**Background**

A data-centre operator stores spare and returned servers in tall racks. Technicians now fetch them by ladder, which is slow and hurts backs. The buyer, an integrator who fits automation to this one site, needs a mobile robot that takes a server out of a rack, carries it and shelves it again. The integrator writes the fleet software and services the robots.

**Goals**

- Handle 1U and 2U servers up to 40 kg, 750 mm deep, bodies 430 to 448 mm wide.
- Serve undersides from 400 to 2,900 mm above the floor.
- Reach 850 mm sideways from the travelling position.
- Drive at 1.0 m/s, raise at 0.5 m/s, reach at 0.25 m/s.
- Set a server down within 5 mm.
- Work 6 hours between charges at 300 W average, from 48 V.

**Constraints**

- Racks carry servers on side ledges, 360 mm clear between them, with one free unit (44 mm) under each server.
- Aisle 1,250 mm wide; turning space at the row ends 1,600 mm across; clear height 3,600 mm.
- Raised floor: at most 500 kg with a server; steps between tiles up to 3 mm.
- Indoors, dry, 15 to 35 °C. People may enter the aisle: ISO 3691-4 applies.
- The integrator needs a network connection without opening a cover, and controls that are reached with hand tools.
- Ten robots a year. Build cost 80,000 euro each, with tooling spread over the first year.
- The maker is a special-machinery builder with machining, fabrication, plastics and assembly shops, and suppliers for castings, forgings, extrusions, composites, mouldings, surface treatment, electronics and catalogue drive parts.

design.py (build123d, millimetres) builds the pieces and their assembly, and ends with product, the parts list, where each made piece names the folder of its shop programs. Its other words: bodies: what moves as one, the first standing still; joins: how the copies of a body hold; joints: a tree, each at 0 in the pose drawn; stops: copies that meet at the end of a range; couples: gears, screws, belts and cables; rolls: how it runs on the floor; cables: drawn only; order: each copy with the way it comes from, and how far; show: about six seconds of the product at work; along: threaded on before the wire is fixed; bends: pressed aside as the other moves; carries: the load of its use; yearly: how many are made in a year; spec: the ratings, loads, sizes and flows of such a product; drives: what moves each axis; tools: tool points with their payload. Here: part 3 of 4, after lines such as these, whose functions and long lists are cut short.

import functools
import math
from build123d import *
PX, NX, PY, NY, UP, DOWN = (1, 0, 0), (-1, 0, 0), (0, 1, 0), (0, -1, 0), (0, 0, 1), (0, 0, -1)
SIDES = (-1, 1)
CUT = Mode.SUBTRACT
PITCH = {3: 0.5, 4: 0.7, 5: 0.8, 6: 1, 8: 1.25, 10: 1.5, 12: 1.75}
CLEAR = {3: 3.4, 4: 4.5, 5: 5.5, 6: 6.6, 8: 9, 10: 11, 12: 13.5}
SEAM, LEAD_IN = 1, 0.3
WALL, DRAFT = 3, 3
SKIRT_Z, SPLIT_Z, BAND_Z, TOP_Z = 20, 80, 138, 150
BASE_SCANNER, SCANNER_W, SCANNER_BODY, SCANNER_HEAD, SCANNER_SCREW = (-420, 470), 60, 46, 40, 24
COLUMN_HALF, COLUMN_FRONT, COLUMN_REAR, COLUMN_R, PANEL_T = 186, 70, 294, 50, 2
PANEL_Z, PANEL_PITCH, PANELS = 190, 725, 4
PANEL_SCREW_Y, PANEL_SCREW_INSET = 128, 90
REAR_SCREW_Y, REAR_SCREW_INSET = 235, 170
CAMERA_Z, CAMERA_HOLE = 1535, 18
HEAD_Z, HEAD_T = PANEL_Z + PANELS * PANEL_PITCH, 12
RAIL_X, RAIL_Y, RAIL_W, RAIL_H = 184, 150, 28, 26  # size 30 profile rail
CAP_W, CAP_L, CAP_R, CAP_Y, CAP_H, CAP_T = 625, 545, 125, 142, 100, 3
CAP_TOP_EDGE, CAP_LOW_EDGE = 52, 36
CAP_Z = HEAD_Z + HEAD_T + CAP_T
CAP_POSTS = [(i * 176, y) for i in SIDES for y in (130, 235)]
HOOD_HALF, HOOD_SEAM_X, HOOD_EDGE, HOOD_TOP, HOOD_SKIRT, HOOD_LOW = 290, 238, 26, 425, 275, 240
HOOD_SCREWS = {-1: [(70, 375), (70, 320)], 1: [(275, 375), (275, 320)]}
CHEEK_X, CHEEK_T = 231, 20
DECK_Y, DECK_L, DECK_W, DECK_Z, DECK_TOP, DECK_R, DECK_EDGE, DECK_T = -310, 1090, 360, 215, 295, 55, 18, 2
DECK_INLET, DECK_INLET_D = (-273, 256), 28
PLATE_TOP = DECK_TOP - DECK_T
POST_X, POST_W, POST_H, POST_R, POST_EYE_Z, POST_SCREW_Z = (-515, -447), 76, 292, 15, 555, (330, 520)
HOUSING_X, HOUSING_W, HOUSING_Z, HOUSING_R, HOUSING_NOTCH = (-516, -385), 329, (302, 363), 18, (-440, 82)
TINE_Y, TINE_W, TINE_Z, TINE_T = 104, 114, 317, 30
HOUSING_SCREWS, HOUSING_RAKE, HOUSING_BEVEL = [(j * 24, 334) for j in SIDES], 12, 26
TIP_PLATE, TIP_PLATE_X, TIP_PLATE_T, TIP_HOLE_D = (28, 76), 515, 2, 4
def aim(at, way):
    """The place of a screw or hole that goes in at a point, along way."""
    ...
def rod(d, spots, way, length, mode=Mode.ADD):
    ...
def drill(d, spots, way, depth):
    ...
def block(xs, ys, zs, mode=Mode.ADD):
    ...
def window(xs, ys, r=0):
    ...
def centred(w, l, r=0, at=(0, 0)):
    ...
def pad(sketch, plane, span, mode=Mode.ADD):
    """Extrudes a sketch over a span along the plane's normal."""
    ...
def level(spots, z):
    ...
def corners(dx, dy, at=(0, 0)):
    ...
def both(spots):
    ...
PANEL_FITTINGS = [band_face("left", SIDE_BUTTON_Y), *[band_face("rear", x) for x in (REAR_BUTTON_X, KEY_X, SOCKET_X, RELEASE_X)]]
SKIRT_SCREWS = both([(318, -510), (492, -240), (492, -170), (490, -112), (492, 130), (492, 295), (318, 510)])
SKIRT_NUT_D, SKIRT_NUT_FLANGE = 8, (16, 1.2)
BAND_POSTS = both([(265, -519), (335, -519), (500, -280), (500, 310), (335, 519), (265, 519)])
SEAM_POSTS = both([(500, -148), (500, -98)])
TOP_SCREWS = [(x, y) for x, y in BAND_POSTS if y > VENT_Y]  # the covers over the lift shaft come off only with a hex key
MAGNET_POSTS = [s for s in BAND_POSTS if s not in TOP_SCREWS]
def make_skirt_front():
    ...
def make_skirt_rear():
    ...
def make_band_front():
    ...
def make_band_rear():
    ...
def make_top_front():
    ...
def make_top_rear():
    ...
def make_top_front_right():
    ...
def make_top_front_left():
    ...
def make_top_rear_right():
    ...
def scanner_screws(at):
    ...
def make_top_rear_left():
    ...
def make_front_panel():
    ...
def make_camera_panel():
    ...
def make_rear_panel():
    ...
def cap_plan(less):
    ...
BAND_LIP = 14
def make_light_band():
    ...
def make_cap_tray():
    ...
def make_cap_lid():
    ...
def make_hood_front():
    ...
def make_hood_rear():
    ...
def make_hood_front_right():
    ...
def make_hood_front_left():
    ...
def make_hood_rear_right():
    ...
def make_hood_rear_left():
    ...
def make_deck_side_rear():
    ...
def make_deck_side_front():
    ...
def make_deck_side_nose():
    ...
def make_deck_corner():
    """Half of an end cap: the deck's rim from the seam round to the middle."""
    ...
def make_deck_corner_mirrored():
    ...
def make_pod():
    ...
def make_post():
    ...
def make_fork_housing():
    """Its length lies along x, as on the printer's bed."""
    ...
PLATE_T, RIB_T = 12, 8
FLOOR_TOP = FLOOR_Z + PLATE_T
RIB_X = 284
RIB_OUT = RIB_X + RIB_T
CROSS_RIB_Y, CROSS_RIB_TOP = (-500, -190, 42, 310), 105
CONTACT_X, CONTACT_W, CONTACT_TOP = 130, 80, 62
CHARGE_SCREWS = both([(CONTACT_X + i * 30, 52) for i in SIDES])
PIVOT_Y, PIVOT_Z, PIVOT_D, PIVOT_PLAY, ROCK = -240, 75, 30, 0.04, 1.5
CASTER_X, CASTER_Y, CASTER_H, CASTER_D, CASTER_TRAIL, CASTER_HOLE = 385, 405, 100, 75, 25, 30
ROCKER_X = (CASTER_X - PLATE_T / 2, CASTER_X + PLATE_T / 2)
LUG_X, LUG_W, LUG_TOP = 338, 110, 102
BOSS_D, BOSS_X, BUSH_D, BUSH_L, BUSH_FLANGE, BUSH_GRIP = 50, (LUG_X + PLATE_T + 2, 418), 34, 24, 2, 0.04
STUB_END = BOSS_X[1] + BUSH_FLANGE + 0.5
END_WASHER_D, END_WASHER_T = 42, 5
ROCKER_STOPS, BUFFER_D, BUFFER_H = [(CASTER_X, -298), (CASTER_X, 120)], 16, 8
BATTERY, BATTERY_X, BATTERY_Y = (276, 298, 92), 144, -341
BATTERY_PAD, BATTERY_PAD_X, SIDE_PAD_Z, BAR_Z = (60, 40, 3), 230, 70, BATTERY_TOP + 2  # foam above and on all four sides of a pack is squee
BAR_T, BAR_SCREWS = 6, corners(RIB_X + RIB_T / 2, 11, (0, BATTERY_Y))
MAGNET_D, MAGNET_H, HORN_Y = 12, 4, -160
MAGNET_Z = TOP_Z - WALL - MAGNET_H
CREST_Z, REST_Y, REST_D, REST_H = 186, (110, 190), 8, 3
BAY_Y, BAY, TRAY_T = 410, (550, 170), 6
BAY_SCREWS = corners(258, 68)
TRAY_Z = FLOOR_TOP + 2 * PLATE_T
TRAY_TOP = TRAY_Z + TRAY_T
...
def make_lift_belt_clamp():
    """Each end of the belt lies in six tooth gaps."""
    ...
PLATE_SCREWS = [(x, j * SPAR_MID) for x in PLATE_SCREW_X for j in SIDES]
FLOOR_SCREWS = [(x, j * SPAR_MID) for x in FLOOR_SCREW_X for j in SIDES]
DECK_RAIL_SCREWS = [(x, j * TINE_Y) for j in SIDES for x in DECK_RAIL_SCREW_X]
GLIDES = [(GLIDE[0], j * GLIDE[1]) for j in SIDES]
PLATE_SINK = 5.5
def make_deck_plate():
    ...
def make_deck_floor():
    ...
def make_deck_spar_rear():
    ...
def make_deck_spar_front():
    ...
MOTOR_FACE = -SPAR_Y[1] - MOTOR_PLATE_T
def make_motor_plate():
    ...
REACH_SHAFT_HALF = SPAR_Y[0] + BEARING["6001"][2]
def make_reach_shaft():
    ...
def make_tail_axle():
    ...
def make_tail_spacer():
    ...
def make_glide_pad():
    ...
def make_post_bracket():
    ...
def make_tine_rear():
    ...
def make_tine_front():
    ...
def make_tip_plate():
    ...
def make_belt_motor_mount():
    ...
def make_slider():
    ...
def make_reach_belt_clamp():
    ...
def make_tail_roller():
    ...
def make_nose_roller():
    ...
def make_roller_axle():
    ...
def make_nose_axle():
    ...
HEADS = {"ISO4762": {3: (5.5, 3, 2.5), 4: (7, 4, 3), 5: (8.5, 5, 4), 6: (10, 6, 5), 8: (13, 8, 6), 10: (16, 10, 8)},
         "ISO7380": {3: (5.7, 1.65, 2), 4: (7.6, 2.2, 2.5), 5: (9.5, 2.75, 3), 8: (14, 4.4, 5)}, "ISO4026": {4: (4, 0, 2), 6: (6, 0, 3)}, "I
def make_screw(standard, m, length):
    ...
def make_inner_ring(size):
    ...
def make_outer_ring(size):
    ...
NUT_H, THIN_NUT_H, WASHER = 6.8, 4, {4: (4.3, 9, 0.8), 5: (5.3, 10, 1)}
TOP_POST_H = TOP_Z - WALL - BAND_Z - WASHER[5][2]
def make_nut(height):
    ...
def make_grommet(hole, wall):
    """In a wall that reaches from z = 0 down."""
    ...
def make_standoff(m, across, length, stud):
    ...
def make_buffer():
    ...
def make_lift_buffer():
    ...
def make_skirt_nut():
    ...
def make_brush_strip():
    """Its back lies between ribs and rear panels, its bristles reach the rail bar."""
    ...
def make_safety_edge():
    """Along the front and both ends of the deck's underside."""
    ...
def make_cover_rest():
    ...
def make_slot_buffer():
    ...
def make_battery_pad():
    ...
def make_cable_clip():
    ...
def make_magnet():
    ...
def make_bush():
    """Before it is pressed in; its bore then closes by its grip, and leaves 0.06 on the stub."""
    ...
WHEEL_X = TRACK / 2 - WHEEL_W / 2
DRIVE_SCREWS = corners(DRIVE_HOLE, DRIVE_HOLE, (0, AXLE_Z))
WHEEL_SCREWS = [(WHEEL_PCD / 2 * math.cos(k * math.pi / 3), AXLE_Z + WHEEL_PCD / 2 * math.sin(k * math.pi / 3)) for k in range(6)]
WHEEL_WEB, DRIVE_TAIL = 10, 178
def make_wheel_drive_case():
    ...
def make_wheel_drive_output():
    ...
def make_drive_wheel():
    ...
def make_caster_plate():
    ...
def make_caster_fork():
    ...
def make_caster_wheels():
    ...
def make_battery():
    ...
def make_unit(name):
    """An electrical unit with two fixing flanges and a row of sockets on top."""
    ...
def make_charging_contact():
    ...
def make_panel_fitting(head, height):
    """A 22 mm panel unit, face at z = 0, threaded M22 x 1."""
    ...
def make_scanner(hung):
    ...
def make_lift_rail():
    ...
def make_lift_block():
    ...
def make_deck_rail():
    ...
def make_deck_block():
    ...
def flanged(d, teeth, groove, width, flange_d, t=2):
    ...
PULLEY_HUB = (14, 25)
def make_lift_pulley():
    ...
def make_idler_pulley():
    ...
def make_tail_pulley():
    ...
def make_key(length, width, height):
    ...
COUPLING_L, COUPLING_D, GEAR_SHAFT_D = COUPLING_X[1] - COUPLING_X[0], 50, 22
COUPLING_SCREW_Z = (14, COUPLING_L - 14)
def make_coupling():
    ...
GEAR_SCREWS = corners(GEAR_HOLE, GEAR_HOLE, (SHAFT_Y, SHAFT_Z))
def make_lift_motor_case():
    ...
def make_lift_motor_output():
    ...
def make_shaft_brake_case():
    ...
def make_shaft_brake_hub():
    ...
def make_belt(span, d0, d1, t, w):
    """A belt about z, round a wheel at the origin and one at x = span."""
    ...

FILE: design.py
def make_barrel_sensor(d, length):
    return turned([(0, 0), (d / 2 - 0.5, 0), (d / 2, -0.5), (d / 2, 6 - length), (d / 4, 6 - length), (d / 4, -length), (0, -length)])


def make_limit_switch():
    """Its sensing face lies at x = 0."""
    l, t, w = LIMIT
    with BuildPart() as p:
        pad(window((-l, 0), (-w / 2, w / 2), 2), Plane.XZ, (-t, 0))
        drill(CLEAR[3], [(x, 0, z) for x, z in LIMIT_SCREWS], PY, t)
    return p.part


def make_column_camera():
    """Its flange stands on z = 0, its lens looks up."""
    lens = BEAM_FRONT - COLUMN_FRONT - PANEL_T - 1
    with BuildPart() as p:
        pad(centred(2 * CAMERA_SCREW_X + 10, CAMERA_D + 4, 4), Plane.XY, (0, CAMERA_FLANGE))
        rod(CAMERA_D, [(0, 0, lens)], DOWN, CAMERA_L)
        drill(CLEAR[3], both([(CAMERA_SCREW_X, 0, 0)]), UP, CAMERA_FLANGE)
    return p.part


def make_post_camera():
    with BuildPart() as p:
        block((-POST_CAMERA_HOLE - 4, POST_CAMERA_HOLE + 4), (-14.5, 14.5), (0, CAMERA_FLANGE))
        block((-14.5, 14.5), (-14.5, 14.5), (0, 36))
        rod(22, [(0, 0, 36)], UP, POST_X[1] - POST_X[0] - 2 * WALL - BRACKET_T - 36.5)
        drill(CLEAR[3], [(i * POST_CAMERA_HOLE, 0, 0) for i in SIDES], UP, CAMERA_FLANGE)
    return p.part


LED_INSET = CAP_LOW_EDGE + BAND_LIP + 1.5


def make_led_strip():
    with BuildPart() as p:
        pad(cap_plan(LED_INSET), Plane.XY, (0, 16))
        pad(cap_plan(LED_INSET + 8), Plane.XY, (0, 16), CUT)
    return p.part


SMALL_HUB, SMALL_KEY_TOP = (8, 14), REACH_SHAFT_D / 2 - SMALL_KEY_SUNK + SMALL_KEY[2]
HUB_SCREW_Z = (SMALL_PULLEY_W + SMALL_HUB[0]) / 2


def make_small_pulley():
    (hub, r), half = SMALL_HUB, SMALL_PULLEY_W / 2
    with BuildPart() as p:
        flanged(SMALL_PULLEY_D, REACH_TEETH, 3, SMALL_PULLEY_W, 43)
        rod(2 * r, [(0, 0, half)], UP, hub)
        drill(REACH_SHAFT_D + 0.03, [(0, 0, -half)], UP, SMALL_PULLEY_W + hub)
        block((0, SMALL_KEY_TOP + 0.3), (-SMALL_KEY[1] / 2, SMALL_KEY[1] / 2), (-half, half + hub), CUT)
        drill(4, [(0, 0, HUB_SCREW_Z)], PX, r)
    return p.part


def make_reach_motor_case():
    x, y, z = REACH_MOTOR_X, MOTOR_FACE, REACH_MOTOR_Z
    with BuildPart() as p:
        for y0, y1, r in ((0, 14, 5), (52, 64, 5), (64, 160, 11)):
            pad(centred(60, 60, r, (x, z)), Plane.XZ, (y0 - y, y1 - y))
        for d, y0, y1 in ((REACH_PILOT, -3, 0), (58, 14, 52), (42, 160, 183)):
            rod(d, [(x, y - y0, z)], NY, y1 - y0)
        block((x - 38, x - 30), (y - 67, y - 52), (z - 7, z + 7))
        drill(17.1, [(x, y + 3, z)], NY, 19)
        drill(5, [(sx, y, sz) for sx, sz in REACH_SCREWS], NY, 13)
    return p.part


def make_reach_motor_output():
    x, y, z = REACH_MOTOR_X, MOTOR_FACE, REACH_MOTOR_Z
    with BuildPart() as p:
        rod(17, [(x, y + 5, z)], NY, 20.9)
        rod(REACH_SHAFT_D, [(x, y, z)], PY, 35)
        block((x - SMALL_KEY[1] / 2, x + SMALL_KEY[1] / 2), (y + 7.5, y + 7.5 + SMALL_KEY[0]), (z, z + SMALL_KEY_TOP))
    return p.part


BELT_MOTOR_L, SHAFT_FLAT = 70, BELT_MOTOR_SHAFT / 2 - 0.5


def make_belt_motor_case():
    with BuildPart() as p:
        for d, z0, z1 in ((BELT_MOTOR_PILOT, 0, 2), (28, -34, 0), (27, -60, -34), (24, -BELT_MOTOR_L, -60)):
            rod(d, [(0, 0, z0)], UP, z1 - z0)
        drill(BELT_MOTOR_SHAFT + 0.06, [(0, 0, 2)], DOWN, 12.1)
        drill(3, both([(BELT_MOTOR_HOLE, 0, 0)]), DOWN, 6.5)
    return p.part


def make_belt_motor_output():
    with BuildPart() as p:
        add(turned(sleeve(0, BELT_MOTOR_SHAFT, 27, LEAD_IN)))
        block((SHAFT_FLAT, BELT_MOTOR_SHAFT), (-3, 3), (14, 27), CUT)
    return p.part


def make_motor_pulley():
    bore, half = BELT_MOTOR_SHAFT + 0.04, PINION_W / 2
    with BuildPart() as p:
        flanged(PINION_D, PINION_TEETH, 3, PINION_W, 25, 1)
        drill(bore, [(0, 0, -half)], UP, PINION_W)
        block((SHAFT_FLAT + 0.02, bore / 2), (-bore / 2, bore / 2), (-half, half))
    return p.part


# ---------------------------------------------------------------- where everything stands
def along(at, way, x_dir=None):
    """The place of a round piece whose +z points along way."""
    return Plane(origin=at, x_dir=x_dir, z_dir=way).location


def spread(spots, z):
    return [Pos(x, y, z) for x, y in spots]


def on_deck(spots, z):
    return [(x, DECK_Y + y, z) for x, y in spots]


def on_tines(spots, z):
    """Spots of the rear tine, on the front tine and then on the rear one."""
    return [(x, DECK_Y + j * (TINE_Y + y), z) for j in SIDES for x, y in spots]


HERE, DECK = [Location()], Pos(0, DECK_Y, 0)
LEFT_RIGHT = [Rot(0, 0, 180), Location()]
CASTERS = both([(CASTER_X, -CASTER_Y)]) + both([(CASTER_X, CASTER_Y)])
FLIPPED = {-1: Rot(0, 180, 0), 1: Location()}
MAGNET_SPOTS = MAGNET_POSTS + both([(RIB_X + RIB_T / 2, HORN_Y)])
ROLLERS = [(j, x) for j in SIDES for x in ROLLER_X]
ROLLER_ENDS = [(j, x, (-BELT_HALF, CHANNEL_Y - END_PLAY if x == ROLLER_X[0] else BELT_HALF)) for j, x in ROLLERS]
PINION_Y = CHANNEL_Y - 0.5 - PINION_W / 2
PRIMARY_SPAN = math.hypot(REACH_SHAFT_X - REACH_MOTOR_X, REACH_SHAFT_Z - REACH_MOTOR_Z)
SMALL_PULLEYS = [(REACH_MOTOR_X, PRIMARY_Y, REACH_MOTOR_Z), (REACH_SHAFT_X, PRIMARY_Y, REACH_SHAFT_Z), (REACH_SHAFT_X, 0, REACH_SHAFT_Z), (-REACH_SHAFT_X, 0, REACH_SHAFT_Z)]
HUB_SIDES = (-1, 1, 1)  # along y, of the three keyed pulleys


def in_tine(j, x, y):
    return along((x, DECK_Y + j * (TINE_Y + y), ROLLER_Z), (0, j, 0), PX)


def fitting(k):
    at, way = PANEL_FITTINGS[k]
    return along(at, -Vector(way))


SHAFT_BEARINGS = [along((i * BEARING_X, SHAFT_Y, SHAFT_Z), (i, 0, 0)) for i in SIDES]
IDLER_BEARINGS = [along((i * PULLEY_X + k * PULLEY_W / 2, SHAFT_Y, IDLER_Z), (-k, 0, 0)) for i in SIDES for k in SIDES]
REACH_BEARINGS = [along((REACH_SHAFT_X, DECK_Y + j * SPAR_Y[0], REACH_SHAFT_Z), (0, j, 0)) for j in SIDES] + [along((-REACH_SHAFT_X, DECK_Y + j * SMALL_PULLEY_W / 2, REACH_SHAFT_Z), (0, -j, 0)) for j in SIDES]
ROLLER_BEARINGS = [in_tine(j, x, y) for j, x, (y0, y1) in ROLLER_ENDS for y in (y0 + 1, y1 - 1 - BEARING["686"][2])]

PLACES = {
    "Side rib": [Pos(-RIB_OUT, 0, 0), Pos(RIB_X, 0, 0)],
    "Cross rib": [Pos(0, y, 0) for y in CROSS_RIB_Y],
    "Caster pad": [Pos(x, y, CASTER_H) * Rot(0, 0, -90 if y < 0 else 0 if x > 0 else 180) for x, y in CASTERS],
    "Pivot lug": [Pos(x, PIVOT_Y, 0) for x in (-LUG_X - PLATE_T, LUG_X)],
    "Pivot stub": [Pos(0, PIVOT_Y, PIVOT_Z) * turn for turn in LEFT_RIGHT],
    "Rocker": [Pos(i * CASTER_X, 0, 0) for i in SIDES],
    "Rocker boss": [along((i * BOSS_X[0], PIVOT_Y, PIVOT_Z), (i, 0, 0)) for i in SIDES],
    "Rocker bush": [along((i * x, PIVOT_Y, PIVOT_Z), (i * k, 0, 0)) for i in SIDES for x, k in zip(BOSS_X, (1, -1))],
    "End washer": [along((i * STUB_END, PIVOT_Y, PIVOT_Z), (i, 0, 0)) for i in SIDES],
    "Rocker buffer": [along(s, DOWN) for s in level(both(ROCKER_STOPS), FLOOR_TOP)],
    "Wheel drive case": LEFT_RIGHT, "Wheel drive output": LEFT_RIGHT, "Drive wheel": LEFT_RIGHT,
    "Caster plate": spread(CASTERS, 0), "Caster fork": spread(CASTERS, 0), "Caster wheels": [Pos(x, y + CASTER_TRAIL, CASTER_D / 2) for x, y in CASTERS],
    "Battery pack": spread(both([(BATTERY_X, BATTERY_Y)]), FLOOR_TOP),
    "Battery bar": [Pos(0, BATTERY_Y, BAR_Z)], "Battery pad": spread(both([(BATTERY_PAD_X, BATTERY_Y)]), BAR_Z),
    "Side pad": [along((i * BATTERY_X + a * BATTERY[0] / 2, BATTERY_Y + b * BATTERY[1] / 2, SIDE_PAD_Z), (-a, -b, 0), (b, a, 0)) for i in SIDES for a, b, _ in (NX, PX, NY, PY)],
    "Ballast plate": [Pos(0, BAY_Y, FLOOR_TOP + k * PLATE_T) for k in range(2)],
    "Electronics tray": [Pos(0, BAY_Y, TRAY_Z)],
    **{name: [Pos(x, BAY_Y, TRAY_TOP) * Rot(0, 0, 90)] for name, x in TRAY_UNITS.items()},
    **{name: spread(spots, FLOOR_TOP) for name, spots in FLOOR_UNITS.items()},
    "Reach amplifier": [DECK * Pos(*DECK_AMPLIFIER, SPAR_Z[0])],
    **{name: [DECK * Pos(*at, SPAR_Z[0])] for name, at in DECK_UNITS.items()},
    "Charging contact": [Pos(i * CONTACT_X, 0, 0) for i in SIDES],
    "Amplifier washer": [DECK * place for place in spread(DECK_BAY_SCREWS, SPAR_Z[0] + FLANGE_T)],
    "Stop board standoff": [Pos(x, BAY_Y + y, TRAY_TOP) for x, y in STOP_BOARD_POSTS],
    "Stop board": [Pos(STOP_BOARD_X, BAY_Y, TRAY_TOP + STOP_BOARD_LIFT)],
    "Skirt nut": spread(SKIRT_SCREWS, SKIRT_Z), "Band post": spread(BAND_POSTS + SEAM_POSTS, FLOOR_TOP), "Post washer": spread(TOP_SCREWS, BAND_Z), "Top post": spread(TOP_SCREWS, BAND_Z + WASHER[5][2]),
    "Cover rest": [along(s, DOWN) for s in level(both([(RIB_X + RIB_T / 2, y) for y in REST_Y]), CREST_Z)],
    "Cover magnet": spread(MAGNET_SPOTS, MAGNET_Z),
    "Emergency stop button": [fitting(0), fitting(1)], "Key switch": [fitting(2)], "Network socket": [fitting(3)], "Brake release button": [fitting(4)],
    "Panel nut": [fitting(k) * Pos(0, 0, -WALL - 5) for k in range(len(PANEL_FITTINGS))],
    "Base scanner": [Pos(*BASE_SCANNER, STAND_TOP)], "Front scanner": [Pos(*FRONT_SCANNER, CROSS_RIB_TOP) * Rot(180, 0, 90)],
    "Beam end plate": [Pos(0, 0, z) for z in (BEAM_Z, HEAD_Z - END_PLATE_T)],
    "Lift rail": [along((i * RAIL_X, RAIL_Y, RAIL_Z), (i, 0, 0), UP) for i in SIDES],
    "Lift block": [along((i * RAIL_X, RAIL_Y, z), (i, 0, 0), UP) for i in SIDES for z in BLOCK_Z],
    "Lift shaft": [Pos(0, SHAFT_Y, SHAFT_Z)],
    "Shaft key": [Pos(x, SHAFT_Y, SHAFT_Z + SHAFT_D / 2 - KEY_SUNK) for x in KEY_SEATS],
    "Lift pulley": [along((i * PULLEY_X, SHAFT_Y, SHAFT_Z), (i, 0, 0), UP) for i in SIDES],
    "Shaft bearing inner": SHAFT_BEARINGS, "Shaft bearing outer": SHAFT_BEARINGS,
    "Bearing housing": [Pos(0, SHAFT_Y, 0) * turn for turn in LEFT_RIGHT],
    "Coupling": [along((COUPLING_X[0], SHAFT_Y, SHAFT_Z), PX, UP)],
    "Shaft brake hub": [along((BRAKE_HUB_X[0], SHAFT_Y, SHAFT_Z), PX, UP)],
    "Idler yoke": [Pos(i * PULLEY_X, SHAFT_Y, IDLER_Z) for i in SIDES],
    "Idler axle": [along((i * PULLEY_X - YOKE_HALF, SHAFT_Y, IDLER_Z), PX) for i in SIDES],
    "Idler pulley": [along((i * PULLEY_X, SHAFT_Y, IDLER_Z), PX) for i in SIDES],
    "Idler bearing inner": IDLER_BEARINGS, "Idler bearing outer": IDLER_BEARINGS,
    "Idler shim": [place * Pos(0, 0, -1) for place in IDLER_BEARINGS],
    "Lock nut": spread(TENSION_SCREWS, HEAD_Z - NUT_H),
    "Lift belt": [along((i * PULLEY_X, SHAFT_Y, SHAFT_Z), PX, UP) for i in SIDES],
    "Head plate": [Pos(0, 0, HEAD_Z)],
    "Stop block": [Pos(x, 0, z) * FLIPPED[k] for x, z, k in STOPS],
    "Lift buffer": [along((x, BUFFER_AT[1], z + k * STOP_H / 2), (0, 0, k)) for x, z, k in STOPS],
    "Limit switch": [Pos(LIMIT_FACE_X, BEAM_BACK, z) for z in LIMIT_Z],
    "Column camera": [along((0, BEAM_FRONT, CAMERA_Z), NY, PX)], "Camera grommet": [along((0, BEAM_BACK, CAMERA_Z), PY)],
    "Panel rib": [Pos(0, 0, z) for z in REAR_LEVELS], "Brush strip": [Pos(x, 0, 0) for x in (PANEL_T - COLUMN_HALF, COLUMN_HALF - PANEL_T - BRUSH_T)],

    "Chain anchor": [Pos(FIXED_ANCHOR[0], BEAM_BACK, FIXED_ANCHOR[1]), Pos(MOVING_ANCHOR_X, TONGUE_Y[1] + CLAMP_T, TONGUE_Z)],
    "Front panel": [Pos(0, 0, PANEL_Z + k * PANEL_PITCH) for k in (0, 2, 3)],
    "Camera panel": [Pos(0, 0, PANEL_Z + PANEL_PITCH)],
    "Rear panel": [Pos(0, 0, PANEL_Z + k * PANEL_PITCH) for k in range(PANELS)],
    "Cap tray": [Pos(0, CAP_Y, CAP_Z - CAP_T)], "LED strip": [Pos(0, CAP_Y, CAP_Z)], "Light band": [Pos(0, CAP_Y, CAP_Z)], "Cap lid": [Pos(0, CAP_Y, CAP_Z + CAP_H)],
    "Cap post": spread(CAP_POSTS, CAP_Z),
    "Carriage cheek": [Pos(-CHEEK_X - CHEEK_T, 0, 0), Pos(CHEEK_X, 0, 0)],
    "Carriage tie": [Pos(0, y, z) for y, z in TIES],
    "Block shim": [Pos(-CHEEK_X, 0, 0), Pos(CHEEK_X - SHIM_T, 0, 0)], "Lead cover": [Pos(0, 0, TONGUE_Z) * FLIPPED[-1]],
    "Belt tongue": [Pos(0, 0, TONGUE_Z) * FLIPPED[-1]], "Switch tongue": [Pos(0, 0, TONGUE_Z)],
    "Lift belt clamp": [Pos(0, 0, TONGUE_Z) * FLIPPED[i] for i in SIDES],
    **{name: [DECK] for name in ("Deck plate", "Deck floor", "Deck side rear", "Deck side front", "Deck side nose", "Pod", "Post", "Post bracket", "Reach motor case", "Reach motor output", "Slider", "Reach belt clamp",
                                 "Deck spar front", "Deck spar rear", "Motor plate", "Safety edge")},
    "Fork housing": [DECK * Rot(0, 0, -90)],
    **{name: [DECK * turn for turn in LEFT_RIGHT] for name in ("Deck corner", "Deck corner mirrored")},
    "Plate washer": [DECK * along((x, MOTOR_FACE, z), NY) for x, z in MOTOR_PLATE_SCREWS],
    "Reach shaft": [DECK * along((REACH_SHAFT_X, -REACH_SHAFT_HALF, REACH_SHAFT_Z), PY, UP)],
    "Reach key": [DECK * along((x, y + SMALL_KEY_OFFSET, z + REACH_SHAFT_D / 2 - SMALL_KEY_SUNK), UP, PY) for x, y, z in SMALL_PULLEYS[1:3]],
    "Tail axle": [DECK * along((-REACH_SHAFT_X, -SPAR_Y[1], REACH_SHAFT_Z), PY, PX)],
    "Tail spacer": [DECK * along((-REACH_SHAFT_X, j * SMALL_PULLEY_W / 2, REACH_SHAFT_Z), (0, j, 0)) for j in SIDES],
    "Tail pulley": [DECK * along(SMALL_PULLEYS[3], PY, UP)],
    "Cable clip": [DECK * Pos(CLIP_X, FORK_CHAIN_Y, SPAR_Z[0]), DECK * along((SLIDER_X[0], FORK_CHAIN_Y, CLIP_Z), NX, UP)],
    "Reach bearing inner": REACH_BEARINGS, "Reach bearing outer": REACH_BEARINGS,
    "Reach pulley": [DECK * along(at, (0, j, 0), UP) for at, j in zip(SMALL_PULLEYS, HUB_SIDES)],
    "Primary belt": [DECK * along(SMALL_PULLEYS[0], PY, Vector(SMALL_PULLEYS[1]) - Vector(SMALL_PULLEYS[0]))],
    "Reach belt": [DECK * along(SMALL_PULLEYS[3], PY, PX)],
    "Deck rail": [DECK * Pos(DECK_RAIL_X, j * TINE_Y, PLATE_TOP) for j in SIDES],
    "Deck block": [DECK * Pos(x, j * TINE_Y, PLATE_TOP) for j in SIDES for x in DECK_BLOCK_X],
    "Reach buffer": [DECK * Pos(x, 0, SLOT_BUFFER_Z) for x in (SLOT_X[0], SLOT_X[1] - SLOT_BUFFER)],
    "Home switch": [DECK * Pos(*HOME_SENSOR, SLIDER_SHOULDER_Z - 1.5)],
    "Switch nut": [DECK * Pos(*HOME_SENSOR, PLATE_TOP)],
    "Deck grommet": [DECK * along((DECK_INLET[0], DECK_W / 2, DECK_INLET[1]), PY)],
    "Glide pad": [DECK * place for place in spread(GLIDES, PLATE_TOP)],
    "Post camera": [DECK * along((POST_X[0] + WALL + BRACKET_T, 0, POST_EYE_Z), PX, UP)],
    "Deck scanner": [DECK * Pos(*DECK_SCANNER, SPAR_Z[0] + SCANNER_BODY) * Rot(180, 0, 90)],
    "Tine front": [DECK * Pos(0, -TINE_Y, 0)], "Tine rear": [DECK * Pos(0, TINE_Y, 0)],
    "Tail roller": [in_tine(j, ROLLER_X[0], 1 - BELT_HALF) for j in SIDES],
    "Nose roller": [in_tine(j, ROLLER_X[1], 1 - BELT_HALF) for j in SIDES],
    "Roller axle": [in_tine(j, ROLLER_X[0], -TINE_W / 2) for j in SIDES], "Nose axle": [in_tine(j, ROLLER_X[1], -NOSE_AXLE_L / 2) for j in SIDES],
    "Roller bearing inner": ROLLER_BEARINGS, "Roller bearing outer": ROLLER_BEARINGS,
    "Roller shim": [in_tine(j, x, y) for j, x, (y0, y1) in ROLLER_ENDS[::2] for y in (y0, y1 - 1)],
    "Tip plate": [Pos(*s) for s in on_tines([(TIP_PLATE_X, 0)], TINE_TOP - TIP_PLATE_T)],
    "Belt motor mount": [in_tine(j, BELT_MOTOR_X, TINE_WALL_Y[1]) for j in SIDES],
    "Belt motor case": [in_tine(j, BELT_MOTOR_X, TINE_WALL_Y[1]) for j in SIDES],
    "Belt motor output": [in_tine(j, BELT_MOTOR_X, TINE_WALL_Y[1] - 10) for j in SIDES],
    "Motor pulley": [in_tine(j, BELT_MOTOR_X, PINION_Y) for j in SIDES],
    "Roller belt": [in_tine(j, BELT_MOTOR_X, PINION_Y) for j in SIDES],
    "Tine belt": [in_tine(j, ROLLER_X[0], 0) for j in SIDES],
    "Driver standoff": [Pos(*s) for s in on_tines(DRIVER_POSTS, TINE_BAY_Z)],
    "Belt driver board": [Pos(*s) * turn for s, turn in zip(on_tines([DRIVER_AT], TINE_BAY_Z + DRIVER_LIFT), LEFT_RIGHT)],
}


def driven(spots, way):
    return [(s, way) for s in spots]


def flanks(x, spots, inward=True):
    """Screws that lie along x at ±x, the left ones first."""
    return [((i * x, *s), (-i if inward else i, 0, 0)) for i in SIDES for s in spots]


CAP, BUTTON, GRUB, HEX, SUNK = "ISO4762", "ISO7380", "ISO4026", "ISO4017", "ISO10642"
# The robot shakes as it drives: each screw goes in with medium thread lock, or with a nylon patch where it passes plastic.
SCREWS = {  # standard, thread, length, and where each goes in
    "Drive screw": (CAP, 6, 20, flanks(ROCKER_X[1], DRIVE_SCREWS)),
    "Wheel screw": (CAP, 6, 20, flanks(WHEEL_X + WHEEL_WEB, WHEEL_SCREWS)),
    "Caster screw": (CAP, 8, 20, driven([s for at in CASTERS for s in level(corners(CASTER_HOLE, CASTER_HOLE, at), CASTER_H + PLATE_T)], DOWN)),
    "Pivot screw": (CAP, 10, 20, flanks(STUB_END + END_WASHER_T, [(PIVOT_Y, PIVOT_Z)])),
    "Bar screw": (CAP, 4, 12, driven(level(BAR_SCREWS, BAR_Z + BAR_T), DOWN)),
    "Ballast screw": (CAP, 10, 40, driven([(x, BAY_Y + y, TRAY_TOP) for x, y in BAY_SCREWS], DOWN)),
    "Unit screw": (CAP, 4, 12, driven(level(FLOOR_UNIT_SCREWS, FLOOR_TOP + FLANGE_T), DOWN)),
    "Tray screw": (BUTTON, 4, 8, driven([(x, BAY_Y + y, TRAY_TOP + FLANGE_T) for x, y in TRAY_UNIT_SCREWS], DOWN)),
    "Stop board screw": (BUTTON, 3, 6, driven([(x, BAY_Y + y, TRAY_TOP + STOP_BOARD_LIFT + BOARD_T) for x, y in STOP_BOARD_POSTS], DOWN)),
    "Contact screw": (CAP, 5, 20, driven([(x, CROSS_RIB_Y[0] - 14, z) for x, z in CHARGE_SCREWS], PY)),
    "Skirt screw": (BUTTON, 5, 16, driven(level(SKIRT_SCREWS, FLOOR_TOP), DOWN)),
    "Band screw": (CAP, 5, 12, driven(level(MAGNET_POSTS + SEAM_POSTS, BAND_Z), DOWN)),
    "Top screw": (BUTTON, 5, 8, driven(level(TOP_SCREWS, TOP_Z), DOWN)),
    "Base scanner screw": (BUTTON, 3, 12, driven(level(scanner_screws(BASE_SCANNER), STAND_TOP - STAND_T), UP)),
    "Stand screw": (CAP, 6, 14, driven([(-RIB_OUT - STAND_T, *s) for s in STAND_SCREWS], PX)),
    "Front scanner screw": (BUTTON, 3, 12, driven(level(scanner_screws(FRONT_SCANNER), CROSS_RIB_TOP + SHELF_T), DOWN)),
    "Foot screw": (CAP, 10, 30, driven(level(FOOT_SCREWS, BEAM_Z), DOWN)),
    "Beam screw": (CAP, 10, 25, driven(level(BEAM_PORTS, FLOOR_TOP + 11), UP)),
    "Head screw": (CAP, 10, 30, driven(level(BEAM_PORTS, HEAD_Z + HEAD_T), DOWN)),
    "Lift rail screw": (CAP, 8, 30, flanks(RAIL_X + RAIL_H - RAIL_SINK, [(RAIL_Y, z) for z in RAIL_SCREW_Z])),
    "Gearhead screw": (CAP, 6, 20, driven([(RIB_X, *s) for s in GEAR_SCREWS], PX)),
    "Brake screw": (CAP, 6, 20, driven([(-RIB_OUT, *s) for s in GEAR_SCREWS], PX)),
    "Housing screw": (CAP, 8, 100, driven(level(BEARING_FEET, HOUSING_TOP), DOWN)),
    "Hub screw": (GRUB, 6, 12, driven([(i * (PULLEY_X - PULLEY_W / 2 - PULLEY_HUB[0] / 2), SHAFT_Y, SHAFT_Z + SHAFT_D / 2 + 12) for i in SIDES], DOWN)),
    "Coupling screw": (GRUB, 6, 8, driven([(COUPLING_X[0] + x, SHAFT_Y, SHAFT_Z + r + 8) for x, r in zip(COUPLING_SCREW_Z, (SHAFT_D / 2 - KEY_SUNK + KEY_H, GEAR_SHAFT_D / 2 + 2.5))], DOWN)),
    "Tension screw": (HEX, 8, 35, driven(level(TENSION_SCREWS, HEAD_Z + HEAD_T), DOWN)),
    "Idler screw": (GRUB, 4, 10, driven([(i * PULLEY_X + YOKE_HALF - YOKE_LEG / 2, SHAFT_Y, IDLER_Z - BEARING["6004"][0] / 2 - 10) for i in SIDES], UP)),
    "Stop screw": (CAP, 6, 45, driven([(x, RAIL_BAR_Y[1] + STOP_T, z) for x, z in STOP_SCREWS], NY)),
    "Rib screw": (BUTTON, 5, 20, driven([(x, BEAM_BACK + RIB_FOOT_T, z) for x, z in RIB_SCREWS], NY)),
    "Limit switch screw": (BUTTON, 3, 18, driven([(x, BEAM_BACK + LIMIT[1], z) for x, z in SWITCH_SCREWS], NY)),
    "Column camera screw": (BUTTON, 3, 10, driven([(x, BEAM_FRONT - CAMERA_FLANGE, z) for x, z in CAMERA_SCREWS], PY)),
    "Lead cover screw": (BUTTON, 3, 8, driven([(-x, TONGUE_Y[0] - LEAD_COVER_T, TONGUE_Z + z) for x, z in LEAD_COVER_SCREWS], PY)),
    "Anchor screw": (CAP, 4, 16, driven([(x, BEAM_BACK + ANCHOR_FOOT, z) for x, z in FIXED_ANCHOR_SCREWS] + [(MOVING_ANCHOR_X, TONGUE_Y[1] + CLAMP_T + ANCHOR_FOOT, TONGUE_Z + j * ANCHOR_SCREW_Z) for j in SIDES], NY)),
    "Front panel screw": (BUTTON, 3, 8, flanks(COLUMN_HALF, [(PANEL_SCREW_Y, z) for z in PANEL_LEVELS])),
    "Rear panel screw": (BUTTON, 4, 12, flanks(COLUMN_HALF, [(REAR_SCREW_Y, z) for z in REAR_LEVELS])),
    "Lid screw": (BUTTON, 5, 12, driven(level(CAP_POSTS, CAP_Z + CAP_H + CAP_T), DOWN)),
    "Cheek screw": (CAP, 8, 30, flanks(CHEEK_X + CHEEK_T, BLOCK_SCREWS)),
    "Tie screw": (CAP, 8, 35, flanks(CHEEK_X + CHEEK_T, TIE_SCREWS[:2] + TONGUE_BOLTS)),
    "Rear tie screw": (CAP, 8, 35, flanks(CHEEK_X + CHEEK_T, TIE_SCREWS[2:])),
    "Lift clamp screw": (CAP, 6, 25, driven([(x, TONGUE_Y[1] + CLAMP_T, TONGUE_Z + z) for x, z in both(CLAMP_SCREWS)], NY)),
    "Hood screw": (CAP, 4, 50, flanks(HOOD_HALF - 5, HOOD_SCREWS[-1] + HOOD_SCREWS[1])),
    "Arm screw": (BUTTON, 8, 55, driven(on_deck(ARM_SCREWS[1::2], ARM_Z), UP)),
    "Arm tip screw": (CAP, 8, 40, driven(on_deck(ARM_SCREWS[::2], ARM_TIP_Z), UP)),
    "Plate screw": (CAP, 5, 16, driven(on_deck(PLATE_SCREWS, PLATE_TOP - PLATE_SINK), DOWN)),
    "Floor screw": (BUTTON, 5, 12, driven(on_deck(FLOOR_SCREWS, DECK_FLOOR_Z), UP)),
    "Deck rail screw": (CAP, 4, 16, driven(on_deck(DECK_RAIL_SCREWS, PLATE_TOP + DECK_RAIL_H - DECK_RAIL_SINK), DOWN)),
    "Reach motor screw": (CAP, 5, 16, driven([(x, DECK_Y - SPAR_Y[1], z) for x, z in REACH_SCREWS], NY)),
    "Motor plate screw": (CAP, 5, 16, driven([(x, DECK_Y + MOTOR_FACE - WASHER[5][2], z) for x, z in MOTOR_PLATE_SCREWS], PY)),
    "Draw screw": (CAP, 5, 30, driven(on_deck([(-SPAR_HALF, j * SPAR_MID) for j in SIDES], REACH_SHAFT_Z), PX)),
    "Pulley screw": (GRUB, 4, 5, driven([(x, DECK_Y + y + j * HUB_SCREW_Z, z + SMALL_KEY_TOP + 5) for (x, y, z), j in zip(SMALL_PULLEYS, HUB_SIDES)], DOWN)),
    "Amplifier screw": (BUTTON, 4, 8, driven(on_deck(DECK_BAY_SCREWS, SPAR_Z[0] + FLANGE_T + WASHER[4][2]), DOWN)),
    "Clip screw": (BUTTON, 4, 6, [((CLIP_X, DECK_Y + FORK_CHAIN_Y - CLIP_REACH, SPAR_Z[0] + CLIP_T), DOWN), ((SLIDER_X[0] - CLIP_T, DECK_Y + FORK_CHAIN_Y - CLIP_REACH, CLIP_Z), PX)]),
    "Deck scanner screw": (BUTTON, 3, 8, driven(on_deck(scanner_screws(DECK_SCANNER), DECK_FLOOR_Z), UP)),
    "Deck cover screw": (BUTTON, 4, 6, driven(on_deck(LIP_SCREWS + CORNER_SCREWS, DECK_Z), UP)),
    "Glide screw": (CAP, 4, 25, driven(on_deck(GLIDES, PLATE_TOP + GLIDE_H - 6.5), DOWN)),
    "Bracket screw": (CAP, 5, 20, driven(on_deck(BRACKET_SCREWS, SPAR_Z[1]), UP)),
    "Camera screw": (BUTTON, 3, 10, driven([(POST_X[0] + WALL + BRACKET_T + CAMERA_FLANGE, DECK_Y, POST_EYE_Z + j * POST_CAMERA_HOLE) for j in SIDES], NX)),
    "Post screw": (BUTTON, 4, 10, driven([(POST_X[0], DECK_Y, z) for z in POST_SCREW_Z], PX)),
    "Tine screw": (CAP, 4, 18, driven(on_tines(TINE_BLOCK_SCREWS, TINE_BAY_Z), DOWN)),
    "Wing screw": (BUTTON, 5, 16, driven(on_deck(WING_SCREWS, TINE_TOP + WING_T), DOWN)),
    "Reach clamp screw": (CAP, 4, 16, driven(on_deck(GRIP_SCREWS, BELT_TOP - GRIP_T), UP)),
    "Axle screw": (GRUB, 4, 10, driven(on_tines([(ROLLER_X[0], SET_SCREW_Y)], ROLLER_Z - (AXLE_D - SLIP_FIT) / 2 - 10), UP)),
    "Take-up screw": (SUNK, 3, 25, driven(on_tines([(TAKE_UP_X - (TAKE_UP_SINK - HEADS[SUNK][3][0]) / 2, j * TAKE_UP_Y) for j in SIDES], ROLLER_Z), NX)),
    "Belt motor screw": (BUTTON, 3, 8, [((BELT_MOTOR_X + i * BELT_MOTOR_HOLE, DECK_Y + j * (TINE_Y + TINE_WALL_Y[1] + MOUNT_T), ROLLER_Z), (0, -j, 0)) for j in SIDES for i in SIDES]),
    "Mount screw": (BUTTON, 4, 8, [((BELT_MOTOR_X + i * MOUNT_SCREW_X, DECK_Y + j * (TINE_Y + TINE_WALL_Y[1] + MOUNT_T), ROLLER_Z), (0, -j, 0)) for j in SIDES for i in SIDES]),
    "Driver screw": (BUTTON, 3, 6, driven(on_tines(DRIVER_POSTS, TINE_BAY_Z + DRIVER_LIFT + BOARD_T), DOWN)),
    "Fork housing screw": (BUTTON, 4, 10, driven([(HOUSING_X[1], DECK_Y + y, z) for y, z in HOUSING_SCREWS], NX)),
}


def copies(name, piece):
    return [place * piece for place in PLACES.get(name, HERE)]


def screws(name):
    standard, m, length, spots = SCREWS[name]
    return [aim(at, way) * make_screw(standard, m, length) for at, way in spots]


def every(*names):
    return [f"{name}-{k + 1}" for name in names for k in range(len(SCREWS[name][3] if name in SCREWS else PLACES.get(name, HERE)))]


def share(k, of, *names):
    """The k-th of so many equal shares of each name's copies."""
    return [c for name in names for n in [len(every(name)) // of] for c in every(name)[k * n:(k + 1) * n]]


if __name__ == "__main__":
    assembly = Compound(children=[
        *copies("Chassis floor", make_chassis_floor()),  # Chassis floor
        *copies("Side rib", make_side_rib()),  # Side rib
        *copies("Cross rib", make_cross_rib()),  # Cross rib
        *copies("Battery divider", make_battery_divider()),  # Battery divider
        *copies("Caster pad", make_caster_pad()),  # Caster pad
        *copies("Rocker", make_rocker()),  # Rocker
        *copies("Rocker boss", make_rocker_boss()),  # Rocker boss
        *copies("Battery bar", make_battery_bar()),  # Battery bar
        *copies("Ballast plate", make_ballast_plate()),  # Ballast plate
        *copies("Column foot", make_column_foot()),  # Column foot
        *copies("Pivot stub", make_pivot_stub()),  # Pivot stub
        *copies("Pivot lug", make_pivot_lug()),  # Pivot lug
        *copies("Scanner shelf", make_scanner_shelf()),  # Scanner shelf
        *copies("Scanner stand", make_scanner_stand()),  # Scanner stand
        *copies("End washer", make_end_washer()),  # End washer
        *copies("Lift shaft", make_lift_shaft()),  # Lift shaft
        *copies("Idler axle", make_idler_axle()),  # Idler axle
        *copies("Reach shaft", make_reach_shaft()),  # Reach shaft
        *copies("Tail axle", make_tail_axle()),  # Tail axle
        *copies("Roller axle", make_roller_axle()),  # Roller axle
        *copies("Nose axle", make_nose_axle()),  # Nose axle
        *copies("Electronics tray", make_electronics_tray()),  # Electronics tray
        *copies("Bearing housing", make_bearing_housing()),  # Bearing housing
        *copies("Idler yoke", make_idler_yoke()),  # Idler yoke
        *copies("Stop block", make_stop_block()),  # Stop block
        *copies("Deck spar front", make_deck_spar_front()),  # Deck spar front
        *copies("Deck spar rear", make_deck_spar_rear()),  # Deck spar rear
        *copies("Motor plate", make_motor_plate()),  # Motor plate
        *copies("Tail spacer", make_tail_spacer()),  # Tail spacer
        *copies("Belt motor mount", make_belt_motor_mount()),  # Belt motor mount
        *copies("Post bracket", make_post_bracket()),  # Post bracket
        *copies("Reach belt clamp", make_reach_belt_clamp()),  # Reach belt clamp
        *copies("Tail roller", make_tail_roller()),  # Tail roller
        *copies("Nose roller", make_nose_roller()),  # Nose roller
        *copies("Lift belt clamp", make_lift_belt_clamp()),  # Lift belt clamp
        *copies("Head plate", make_head_plate()),  # Head plate
        *copies("Carriage cheek", make_carriage_cheek()),  # Carriage cheek
        *copies("Carriage tie", make_carriage_tie()),  # Carriage tie
        *copies("Belt tongue", make_belt_tongue()),  # Belt tongue
        *copies("Switch tongue", make_switch_tongue()),  # Switch tongue
        *copies("Deck plate", make_deck_plate()),  # Deck plate
        *copies("Deck floor", make_deck_floor()),  # Deck floor
        *copies("Tine front", make_tine_front()),  # Tine front
        *copies("Tine rear", make_tine_rear()),  # Tine rear
        *copies("Slider", make_slider()),  # Slider
        *copies("Column beam", make_column_beam()),  # Column beam
        *copies("Beam end plate", make_beam_end_plate()),  # Beam end plate
        *copies("Rail bar left", make_rail_bar_left()),  # Rail bar left
        *copies("Rail bar right", make_rail_bar_right()),  # Rail bar right
        *copies("Block shim", make_block_shim()),  # Block shim
        *copies("Lead cover", make_lead_cover()),  # Lead cover
        *copies("Tip plate", make_tip_plate()),  # Tip plate
        *copies("Front panel", make_front_panel()),  # Front panel
        *copies("Camera panel", make_camera_panel()),  # Camera panel
        *copies("Rear panel", make_rear_panel()),  # Rear panel
        *copies("Hood front", make_hood_front()),  # Hood front
        *copies("Hood rear", make_hood_rear()),  # Hood rear
        *copies("Deck side rear", make_deck_side_rear()),  # Deck side rear
        *copies("Deck side front", make_deck_side_front()),  # Deck side front
        *copies("Deck side nose", make_deck_side_nose()),  # Deck side nose
        *copies("Cap tray", make_cap_tray()),  # Cap tray
        *copies("Cap lid", make_cap_lid()),  # Cap lid
        *copies("Panel rib", make_panel_rib()),  # Panel rib
        *copies("Skirt front", make_skirt_front()),  # Skirt front
        *copies("Skirt rear", make_skirt_rear()),  # Skirt rear
        *copies("Band front", make_band_front()),  # Band front
        *copies("Band rear", make_band_rear()),  # Band rear
        *copies("Top front", make_top_front()),  # Top front
        *copies("Top rear", make_top_rear()),  # Top rear
        *copies("Top front left", make_top_front_left()),  # Top front left
        *copies("Top front right", make_top_front_right()),  # Top front right
        *copies("Top rear left", make_top_rear_left()),  # Top rear left
        *copies("Top rear right", make_top_rear_right()),  # Top rear right
        *copies("Hood front left", make_hood_front_left()),  # Hood front left
        *copies("Hood front right", make_hood_front_right()),  # Hood front right
        *copies("Hood rear left", make_hood_rear_left()),  # Hood rear left
        *copies("Hood rear right", make_hood_rear_right()),  # Hood rear right
        *copies("Deck corner", make_deck_corner()),  # Deck corner
        *copies("Deck corner mirrored", make_deck_corner_mirrored()),  # Deck corner mirrored
        *copies("Pod", make_pod()),  # Pod
        *copies("Post", make_post()),  # Post
        *copies("Fork housing", make_fork_housing()),  # Fork housing
        *copies("Chain anchor", make_chain_anchor()),  # Chain anchor
        *copies("Light band", make_light_band()),  # Light band
        *copies("Glide pad", make_glide_pad()),  # Glide pad
        *copies("Stop board", make_stop_board()),  # Stop board
        *copies("Belt driver board", make_belt_driver_board()),  # Belt driver board
        *copies("Amplifier washer", ring(*WASHER[4])),  # Amplifier washer
        *copies("Band post", make_standoff(5, 8, BAND_Z - WALL - FLOOR_TOP, 10)),  # Band post
        *copies("Base scanner", make_scanner(False)),  # Base scanner
        *copies("Battery pack", make_battery()),  # Battery pack
        *copies("Battery pad", make_battery_pad()),  # Battery pad
        *copies("Belt motor case", make_belt_motor_case()),  # Belt motor case
        *copies("Belt motor output", make_belt_motor_output()),  # Belt motor output
        *copies("Brake release button", make_panel_fitting(20, 9)),  # Brake release button
        *copies("Braking resistor", make_unit("Braking resistor")),  # Braking resistor
        *copies("Brush strip", make_brush_strip()),  # Brush strip
        *copies("Cable clip", make_cable_clip()),  # Cable clip
        *copies("Camera grommet", make_grommet(CAMERA_OUTLET_D, BEAM_WALL)),  # Camera grommet
        *copies("Cap post", make_standoff(5, 8, CAP_H, 10)),  # Cap post
        *copies("Caster fork", make_caster_fork()),  # Caster fork
        *copies("Caster plate", make_caster_plate()),  # Caster plate
        *copies("Caster wheels", make_caster_wheels()),  # Caster wheels
        *copies("Charging contact", make_charging_contact()),  # Charging contact
        *copies("Column camera", make_column_camera()),  # Column camera
        *copies("Computer", make_unit("Computer")),  # Computer
        *copies("Contactor", make_unit("Contactor")),  # Contactor
        *copies("Converter", make_unit("Converter")),  # Converter
        *copies("Coupling", make_coupling()),  # Coupling
        *copies("Cover magnet", make_magnet()),  # Cover magnet
        *copies("Cover rest", make_cover_rest()),  # Cover rest
        *copies("Deck block", make_deck_block()),  # Deck block
        *copies("Deck distributor", make_unit("Deck distributor")),  # Deck distributor
        *copies("Deck grommet", make_grommet(DECK_INLET_D, DECK_T)),  # Deck grommet

        *copies("Deck rail", make_deck_rail()),  # Deck rail
        *copies("Deck scanner", make_scanner(True)),  # Deck scanner
        *copies("Deck switch", make_unit("Deck switch")),  # Deck switch
        *copies("Deck terminal", make_unit("Deck terminal")),  # Deck terminal
        *copies("Drive wheel", make_drive_wheel()),  # Drive wheel
        *copies("Driver standoff", make_standoff(3, 5.5, DRIVER_LIFT, 5)),  # Driver standoff
        *copies("Emergency stop button", make_panel_fitting(30, 16)),  # Emergency stop button
        *copies("Front scanner", make_scanner(False)),  # Front scanner
        *copies("Fuse holder", make_unit("Fuse holder")),  # Fuse holder
        *copies("Home switch", make_barrel_sensor(8, 30)),  # Home switch
        *copies("Idler bearing inner", make_inner_ring("6004")),  # Idler bearing inner
        *copies("Idler bearing outer", make_outer_ring("6004")),  # Idler bearing outer
        *copies("Idler pulley", make_idler_pulley()),  # Idler pulley
        *copies("Idler shim", ring(20.05, 26, 1)),  # Idler shim
        *copies("Key switch", make_panel_fitting(20, 9)),  # Key switch
        *copies("LED strip", make_led_strip()),  # LED strip
        *copies("Lift belt", make_belt(IDLER_Z - SHAFT_Z, PULLEY_D, PULLEY_D, LIFT_BELT_T, LIFT_BELT_W)),  # Lift belt
        *copies("Lift block", make_lift_block()),  # Lift block
        *copies("Lift buffer", make_lift_buffer()),  # Lift buffer
        *copies("Lift motor case", make_lift_motor_case()),  # Lift motor case
        *copies("Lift motor output", make_lift_motor_output()),  # Lift motor output
        *copies("Lift pulley", make_lift_pulley()),  # Lift pulley
        *copies("Lift rail", make_lift_rail()),  # Lift rail
        *copies("Limit switch", make_limit_switch()),  # Limit switch
        *copies("Lock nut", make_nut(NUT_H)),  # Lock nut
        *copies("Motor pulley", make_motor_pulley()),  # Motor pulley
        *copies("Network socket", make_panel_fitting(24, 9)),  # Network socket
        *copies("Network switch", make_unit("Network switch")),  # Network switch
        *copies("Panel nut", ring(22, 28, 5)),  # Panel nut
        *copies("Plate washer", ring(*WASHER[5])),  # Plate washer
        *copies("Post camera", make_post_camera()),  # Post camera
        *copies("Post washer", ring(*WASHER[5])),  # Post washer
        *copies("Primary belt", make_belt(PRIMARY_SPAN, SMALL_PULLEY_D, SMALL_PULLEY_D, REACH_BELT_T, REACH_BELT_W)),  # Primary belt
        *copies("Reach amplifier", make_unit("Servo amplifier")),  # Reach amplifier
        *copies("Reach bearing inner", make_inner_ring("6001")),  # Reach bearing inner
        *copies("Reach bearing outer", make_outer_ring("6001")),  # Reach bearing outer
        *copies("Reach belt", make_belt(2 * REACH_SHAFT_X, SMALL_PULLEY_D, SMALL_PULLEY_D, REACH_BELT_T, REACH_BELT_W)),  # Reach belt
        *copies("Reach buffer", make_slot_buffer()),  # Reach buffer
        *copies("Reach key", make_key(*SMALL_KEY)),  # Reach key
        *copies("Reach motor case", make_reach_motor_case()),  # Reach motor case
        *copies("Reach motor output", make_reach_motor_output()),  # Reach motor output
        *copies("Reach pulley", make_small_pulley()),  # Reach pulley
        *copies("Return bar", make_unit("Return bar")),  # Return bar
        *copies("Rocker buffer", make_buffer()),  # Rocker buffer
        *copies("Rocker bush", make_bush()),  # Rocker bush
        *copies("Roller bearing inner", make_inner_ring("686")),  # Roller bearing inner
        *copies("Roller bearing outer", make_outer_ring("686")),  # Roller bearing outer
        *copies("Roller belt", make_belt(ROLLER_X[0] - BELT_MOTOR_X, PINION_D, PINION_D, ROLLER_BELT_T, ROLLER_BELT_W)),  # Roller belt
        *copies("Roller shim", ring(6.05, 8, 1)),  # Roller shim
        *copies("Safety controller", make_unit("Safety controller")),  # Safety controller
        *copies("Safety edge", make_safety_edge()),  # Safety edge
        *copies("Servo amplifier", make_unit("Servo amplifier")),  # Servo amplifier
        *copies("Shaft bearing inner", make_inner_ring("6205")),  # Shaft bearing inner
        *copies("Shaft bearing outer", make_outer_ring("6205")),  # Shaft bearing outer
        *copies("Shaft brake case", make_shaft_brake_case()),  # Shaft brake case
        *copies("Shaft brake hub", make_shaft_brake_hub()),  # Shaft brake hub
        *copies("Shaft key", make_key(KEY_L, KEY_W, KEY_H)),  # Shaft key
        *copies("Side pad", make_battery_pad()),  # Side pad
        *copies("Skirt nut", make_skirt_nut()),  # Skirt nut
        *copies("Stop board standoff", make_standoff(3, 5.5, STOP_BOARD_LIFT, 5)),  # Stop board standoff
        *copies("Switch nut", make_nut(THIN_NUT_H)),  # Switch nut
        *copies("Tail pulley", make_tail_pulley()),  # Tail pulley
        *copies("Tine belt", make_belt(ROLLER_X[1] - ROLLER_X[0], ROLLER_D, ROLLER_D, TINE_BELT_T, 2 * BELT_HALF - 4)),  # Tine belt
        *copies("Top post", make_standoff(5, 8, TOP_POST_H, 10)),  # Top post
        *copies("Wheel drive case", make_wheel_drive_case()),  # Wheel drive case
        *copies("Wheel drive output", make_wheel_drive_output()),  # Wheel drive output
        *screws("Drive screw"),  # Drive screw
        *screws("Wheel screw"),  # Wheel screw
        *screws("Caster screw"),  # Caster screw
        *screws("Pivot screw"),  # Pivot screw
        *screws("Bar screw"),  # Bar screw
        *screws("Ballast screw"),  # Ballast screw
        *screws("Unit screw"),  # Unit screw
        *screws("Tray screw"),  # Tray screw
        *screws("Stop board screw"),  # Stop board screw
        *screws("Contact screw"),  # Contact screw
        *screws("Skirt screw"),  # Skirt screw
        *screws("Band screw"),  # Band screw
        *screws("Top screw"),  # Top screw
        *screws("Base scanner screw"),  # Base scanner screw
        *screws("Stand screw"),  # Stand screw
        *screws("Front scanner screw"),  # Front scanner screw
        *screws("Foot screw"),  # Foot screw
        *screws("Beam screw"),  # Beam screw
        *screws("Head screw"),  # Head screw
        *screws("Lift rail screw"),  # Lift rail screw
        *screws("Gearhead screw"),  # Gearhead screw
        *screws("Brake screw"),  # Brake screw
        *screws("Housing screw"),  # Housing screw
        *screws("Hub screw"),  # Hub screw
        *screws("Coupling screw"),  # Coupling screw
        *screws("Tension screw"),  # Tension screw
        *screws("Idler screw"),  # Idler screw
        *screws("Stop screw"),  # Stop screw
        *screws("Rib screw"),  # Rib screw
        *screws("Limit switch screw"),  # Limit switch screw
        *screws("Column camera screw"),  # Column camera screw
        *screws("Lead cover screw"),  # Lead cover screw
        *screws("Anchor screw"),  # Anchor screw
        *screws("Front panel screw"),  # Front panel screw
        *screws("Rear panel screw"),  # Rear panel screw
        *screws("Lid screw"),  # Lid screw
        *screws("Cheek screw"),  # Cheek screw
        *screws("Tie screw"),  # Tie screw
        *screws("Rear tie screw"),  # Rear tie screw
        *screws("Lift clamp screw"),  # Lift clamp screw
        *screws("Hood screw"),  # Hood screw
        *screws("Arm screw"),  # Arm screw
        *screws("Arm tip screw"),  # Arm tip screw
        *screws("Plate screw"),  # Plate screw
        *screws("Floor screw"),  # Floor screw
        *screws("Deck rail screw"),  # Deck rail screw
        *screws("Reach motor screw"),  # Reach motor screw
        *screws("Motor plate screw"),  # Motor plate screw
        *screws("Draw screw"),  # Draw screw
        *screws("Pulley screw"),  # Pulley screw
        *screws("Amplifier screw"),  # Amplifier screw
        *screws("Clip screw"),  # Clip screw
        *screws("Deck scanner screw"),  # Deck scanner screw
        *screws("Deck cover screw"),  # Deck cover screw
        *screws("Glide screw"),  # Glide screw
        *screws("Bracket screw"),  # Bracket screw
        *screws("Camera screw"),  # Camera screw
        *screws("Post screw"),  # Post screw
        *screws("Tine screw"),  # Tine screw
        *screws("Wing screw"),  # Wing screw
        *screws("Reach clamp screw"),  # Reach clamp screw
        *screws("Axle screw"),  # Axle screw
        *screws("Take-up screw"),  # Take-up screw
        *screws("Belt motor screw"),  # Belt motor screw
        *screws("Mount screw"),  # Mount screw
        *screws("Driver screw"),  # Driver screw
        *screws("Fork housing screw"),  # Fork housing screw
    ])


# ---------------------------------------------------------------- the product
STEEL, ALU, SHEET_ALU = "mild steel S235", "aluminium 6061-T6", "aluminium 5052-H32"
SILVER, BLACK, DARK, ANODISED = "#c9cdd3 paint", "#26282d paint", "#3a3d44 paint", "#26282d anodised"
MADE = {  # material, finish
    **dict.fromkeys(("Chassis floor", "Side rib", "Cross rib", "Battery divider", "Caster pad", "Rocker", "Rocker boss", "Battery bar", "Ballast plate", "Column foot"), (STEEL, DARK)),
    "Pivot stub": ("structural steel S355", DARK),
    "End washer": (STEEL, "zinc steel"),
    **dict.fromkeys(("Lift shaft", "Idler axle", "Reach shaft", "Tail axle"), ("steel C45", "blackened steel")),
    **dict.fromkeys(("Roller axle", "Nose axle"), ("stainless steel 303", "steel")),
    **dict.fromkeys(("Electronics tray", "Bearing housing", "Idler yoke", "Stop block", "Deck spar front", "Deck spar rear", "Motor plate", "Tail spacer", "Belt motor mount", "Post bracket", "Reach belt clamp", "Tail roller", "Nose roller", "Lift belt clamp"), (ALU, "aluminium")),
    **dict.fromkeys(("Head plate", "Carriage cheek", "Carriage tie", "Belt tongue", "Deck plate", "Deck floor", "Tine front", "Tine rear", "Slider"), (ALU, ANODISED)),
    "Column beam": ("aluminium 6063-T6", BLACK),
    **dict.fromkeys(("Front panel", "Camera panel", "Rear panel", "Hood front", "Hood rear"), (SHEET_ALU, SILVER)),
    **dict.fromkeys(("Deck side rear", "Deck side front", "Deck side nose"), (SHEET_ALU, BLACK)),
    **dict.fromkeys(("Cap tray", "Cap lid"), (SHEET_ALU, DARK)),
    "Panel rib": (ALU, "aluminium"),
    **dict.fromkeys(("Skirt front", "Band front"), ("ABS", BLACK)),
    **dict.fromkeys(("Top front", "Top rear", "Top front left", "Top front right", "Top rear left", "Top rear right"), ("ABS", SILVER)),
    **dict.fromkeys(("Skirt rear", "Band rear"), ("ABS", BLACK)),
    **dict.fromkeys(("Pivot lug", "Scanner shelf", "Scanner stand"), (STEEL, DARK)),
    **dict.fromkeys(("Beam end plate", "Rail bar left", "Rail bar right"), (ALU, BLACK)),
    **dict.fromkeys(("Lead cover", "Tip plate"), (SHEET_ALU, ANODISED)),
    "Block shim": ("stainless steel 304", "steel"),
    "Glide pad": ("acetal (POM)", "black plastic"),
    **dict.fromkeys(("Stop board", "Belt driver board"), ("FR4", "green plastic")),
    **dict.fromkeys(("Hood front left", "Hood front right", "Hood rear left", "Hood rear right"), ("PETG", SILVER)),
    **dict.fromkeys(("Deck corner", "Deck corner mirrored", "Pod", "Post", "Fork housing"), ("PETG", BLACK)),
    "Chain anchor": ("PETG", "black plastic"),
    "Light band": ("HDPE", "#6cbcff plastic"),
    "Switch tongue": (ALU, ANODISED),
}


def bought(name, material, finish, grams, threads=()):
    return {"bought": name, "material": material, "finish": finish, "grams": grams, **({"threads": list(threads)} if threads else {})}


def thread(m, spots, way, depth, male=False, pitch=None):
    return [{"male": male, "d": m, "pitch": pitch or PITCH[m], "from": list(s), "to": list(Vector(s) + Vector(way) * depth)} for s in spots]


def standoff(m, length, stud, grams):
    return bought(f"hexagon standoff M{m} x {length}, male-female", "steel", "zinc steel", grams, thread(m, [(0, 0, 0)], DOWN, stud, True) + thread(m, [(0, 0, length)], DOWN, min(2.5 * m, length - 2)))


WHEEL_DRIVE = "wheel drive unit: brushless servo motor 48 V 400 W 3000 rpm, planetary gearbox 25:1 with 29 N m at the output, cross-roller output bearing, brake 1.3 N m, encoder"
LIFT_MOTOR = "servo gearmotor 48 V 750 W 3000 rpm, planetary gearbox 25:1 with 55 N m at the output, brake 2.4 N m, multi-turn absolute encoder"
REACH_MOTOR = "servo gearmotor 48 V 200 W 3000 rpm, planetary gearbox 10:1 with 5.8 N m at the output, brake 0.6 N m, absolute encoder"
BELT_MOTOR = "DC servo motor 24 V 12 W 5100 rpm, planetary gearbox 84:1 with 1.35 N m at the output, 6 mm shaft on ball bearings, with encoder and suppression"
SHAFT_BRAKE = "spring-applied multi-disc brake 60 N m, 24 V 30 W, keyed hub 25, with encoder"
CASTER = "twin-wheel swivel castor 75 mm, polyurethane, 250 kg"
LIFT_GUIDE, DECK_GUIDE = "profile rail guide size 30 (HGH30CA), black chromed", "profile rail guide size 15 (EGH15CA), black chromed"
SCANNER, AMPLIFIER = "safety laser scanner 270 deg, 24 V 4 W, protective fields to 4 m, two safe outputs and Ethernet", "servo amplifier 48 V 20 A, 60 A peak, with safe torque off and brake output"
SWITCH = "inductive limit switch M8, 24 V, two antivalent outputs, 3 mm range on any metal"
PANEL_THREAD = thread(22, [(0, 0, 0)], DOWN, 14, True, 1)
BOUGHT = {
    "Rocker bush": bought("flanged wrapped bronze bush 30 x 34 x 26", "phosphor bronze", "bronze", 52),
    "Post washer": {"bought": "ISO7089 M5"}, "Plate washer": {"bought": "ISO7089 M5"}, "Amplifier washer": {"bought": "ISO7089 M4"},
    **dict.fromkeys(("Battery pad", "Side pad"), bought("self-adhesive foam pad 60 x 40 x 3", "foam", "black rubber", 1)), "Cable clip": bought("P-clip for a 4 mm cable", "PA6", "black plastic", 0.5),
    "Rocker buffer": {"bought": "FOOT 16x8"}, "Cover rest": {"bought": "FOOT 8x3"}, "Cover magnet": {"bought": "MAGNET 12x4"}, "Lock nut": {"bought": "ISO4032 M8"}, "Switch nut": {"bought": "ISO4035 M8x1"},
    **{f"{name} grommet": bought(f"push-in grommet for a {d} hole", "rubber", "black rubber", 2) for name, d in (("Deck", DECK_INLET_D), ("Camera", CAMERA_OUTLET_D))},
    "Lift buffer": bought("cellular urethane buffer 20 x 25 with a stud M6, 6 J", "rubber", "black rubber", 10, thread(6, [(0, 0, 0)], DOWN, BUFFER_STUD, True)),
    "Skirt nut": bought("flanged bonding nut M5", "steel", "zinc steel", 2.5, thread(5, [(0, 0, WALL)], DOWN, WALL + SKIRT_NUT_FLANGE[1])),
    "Brush strip": {**bought("flexible strip brush, 2900 long, polyamide bristles", "PA6", "black plastic", 160), "flexible": True},
    "Safety edge": bought("self-adhesive pressure-sensitive safety edge 10 x 8, 24 V, with end resistor", "rubber", "black rubber", 110),
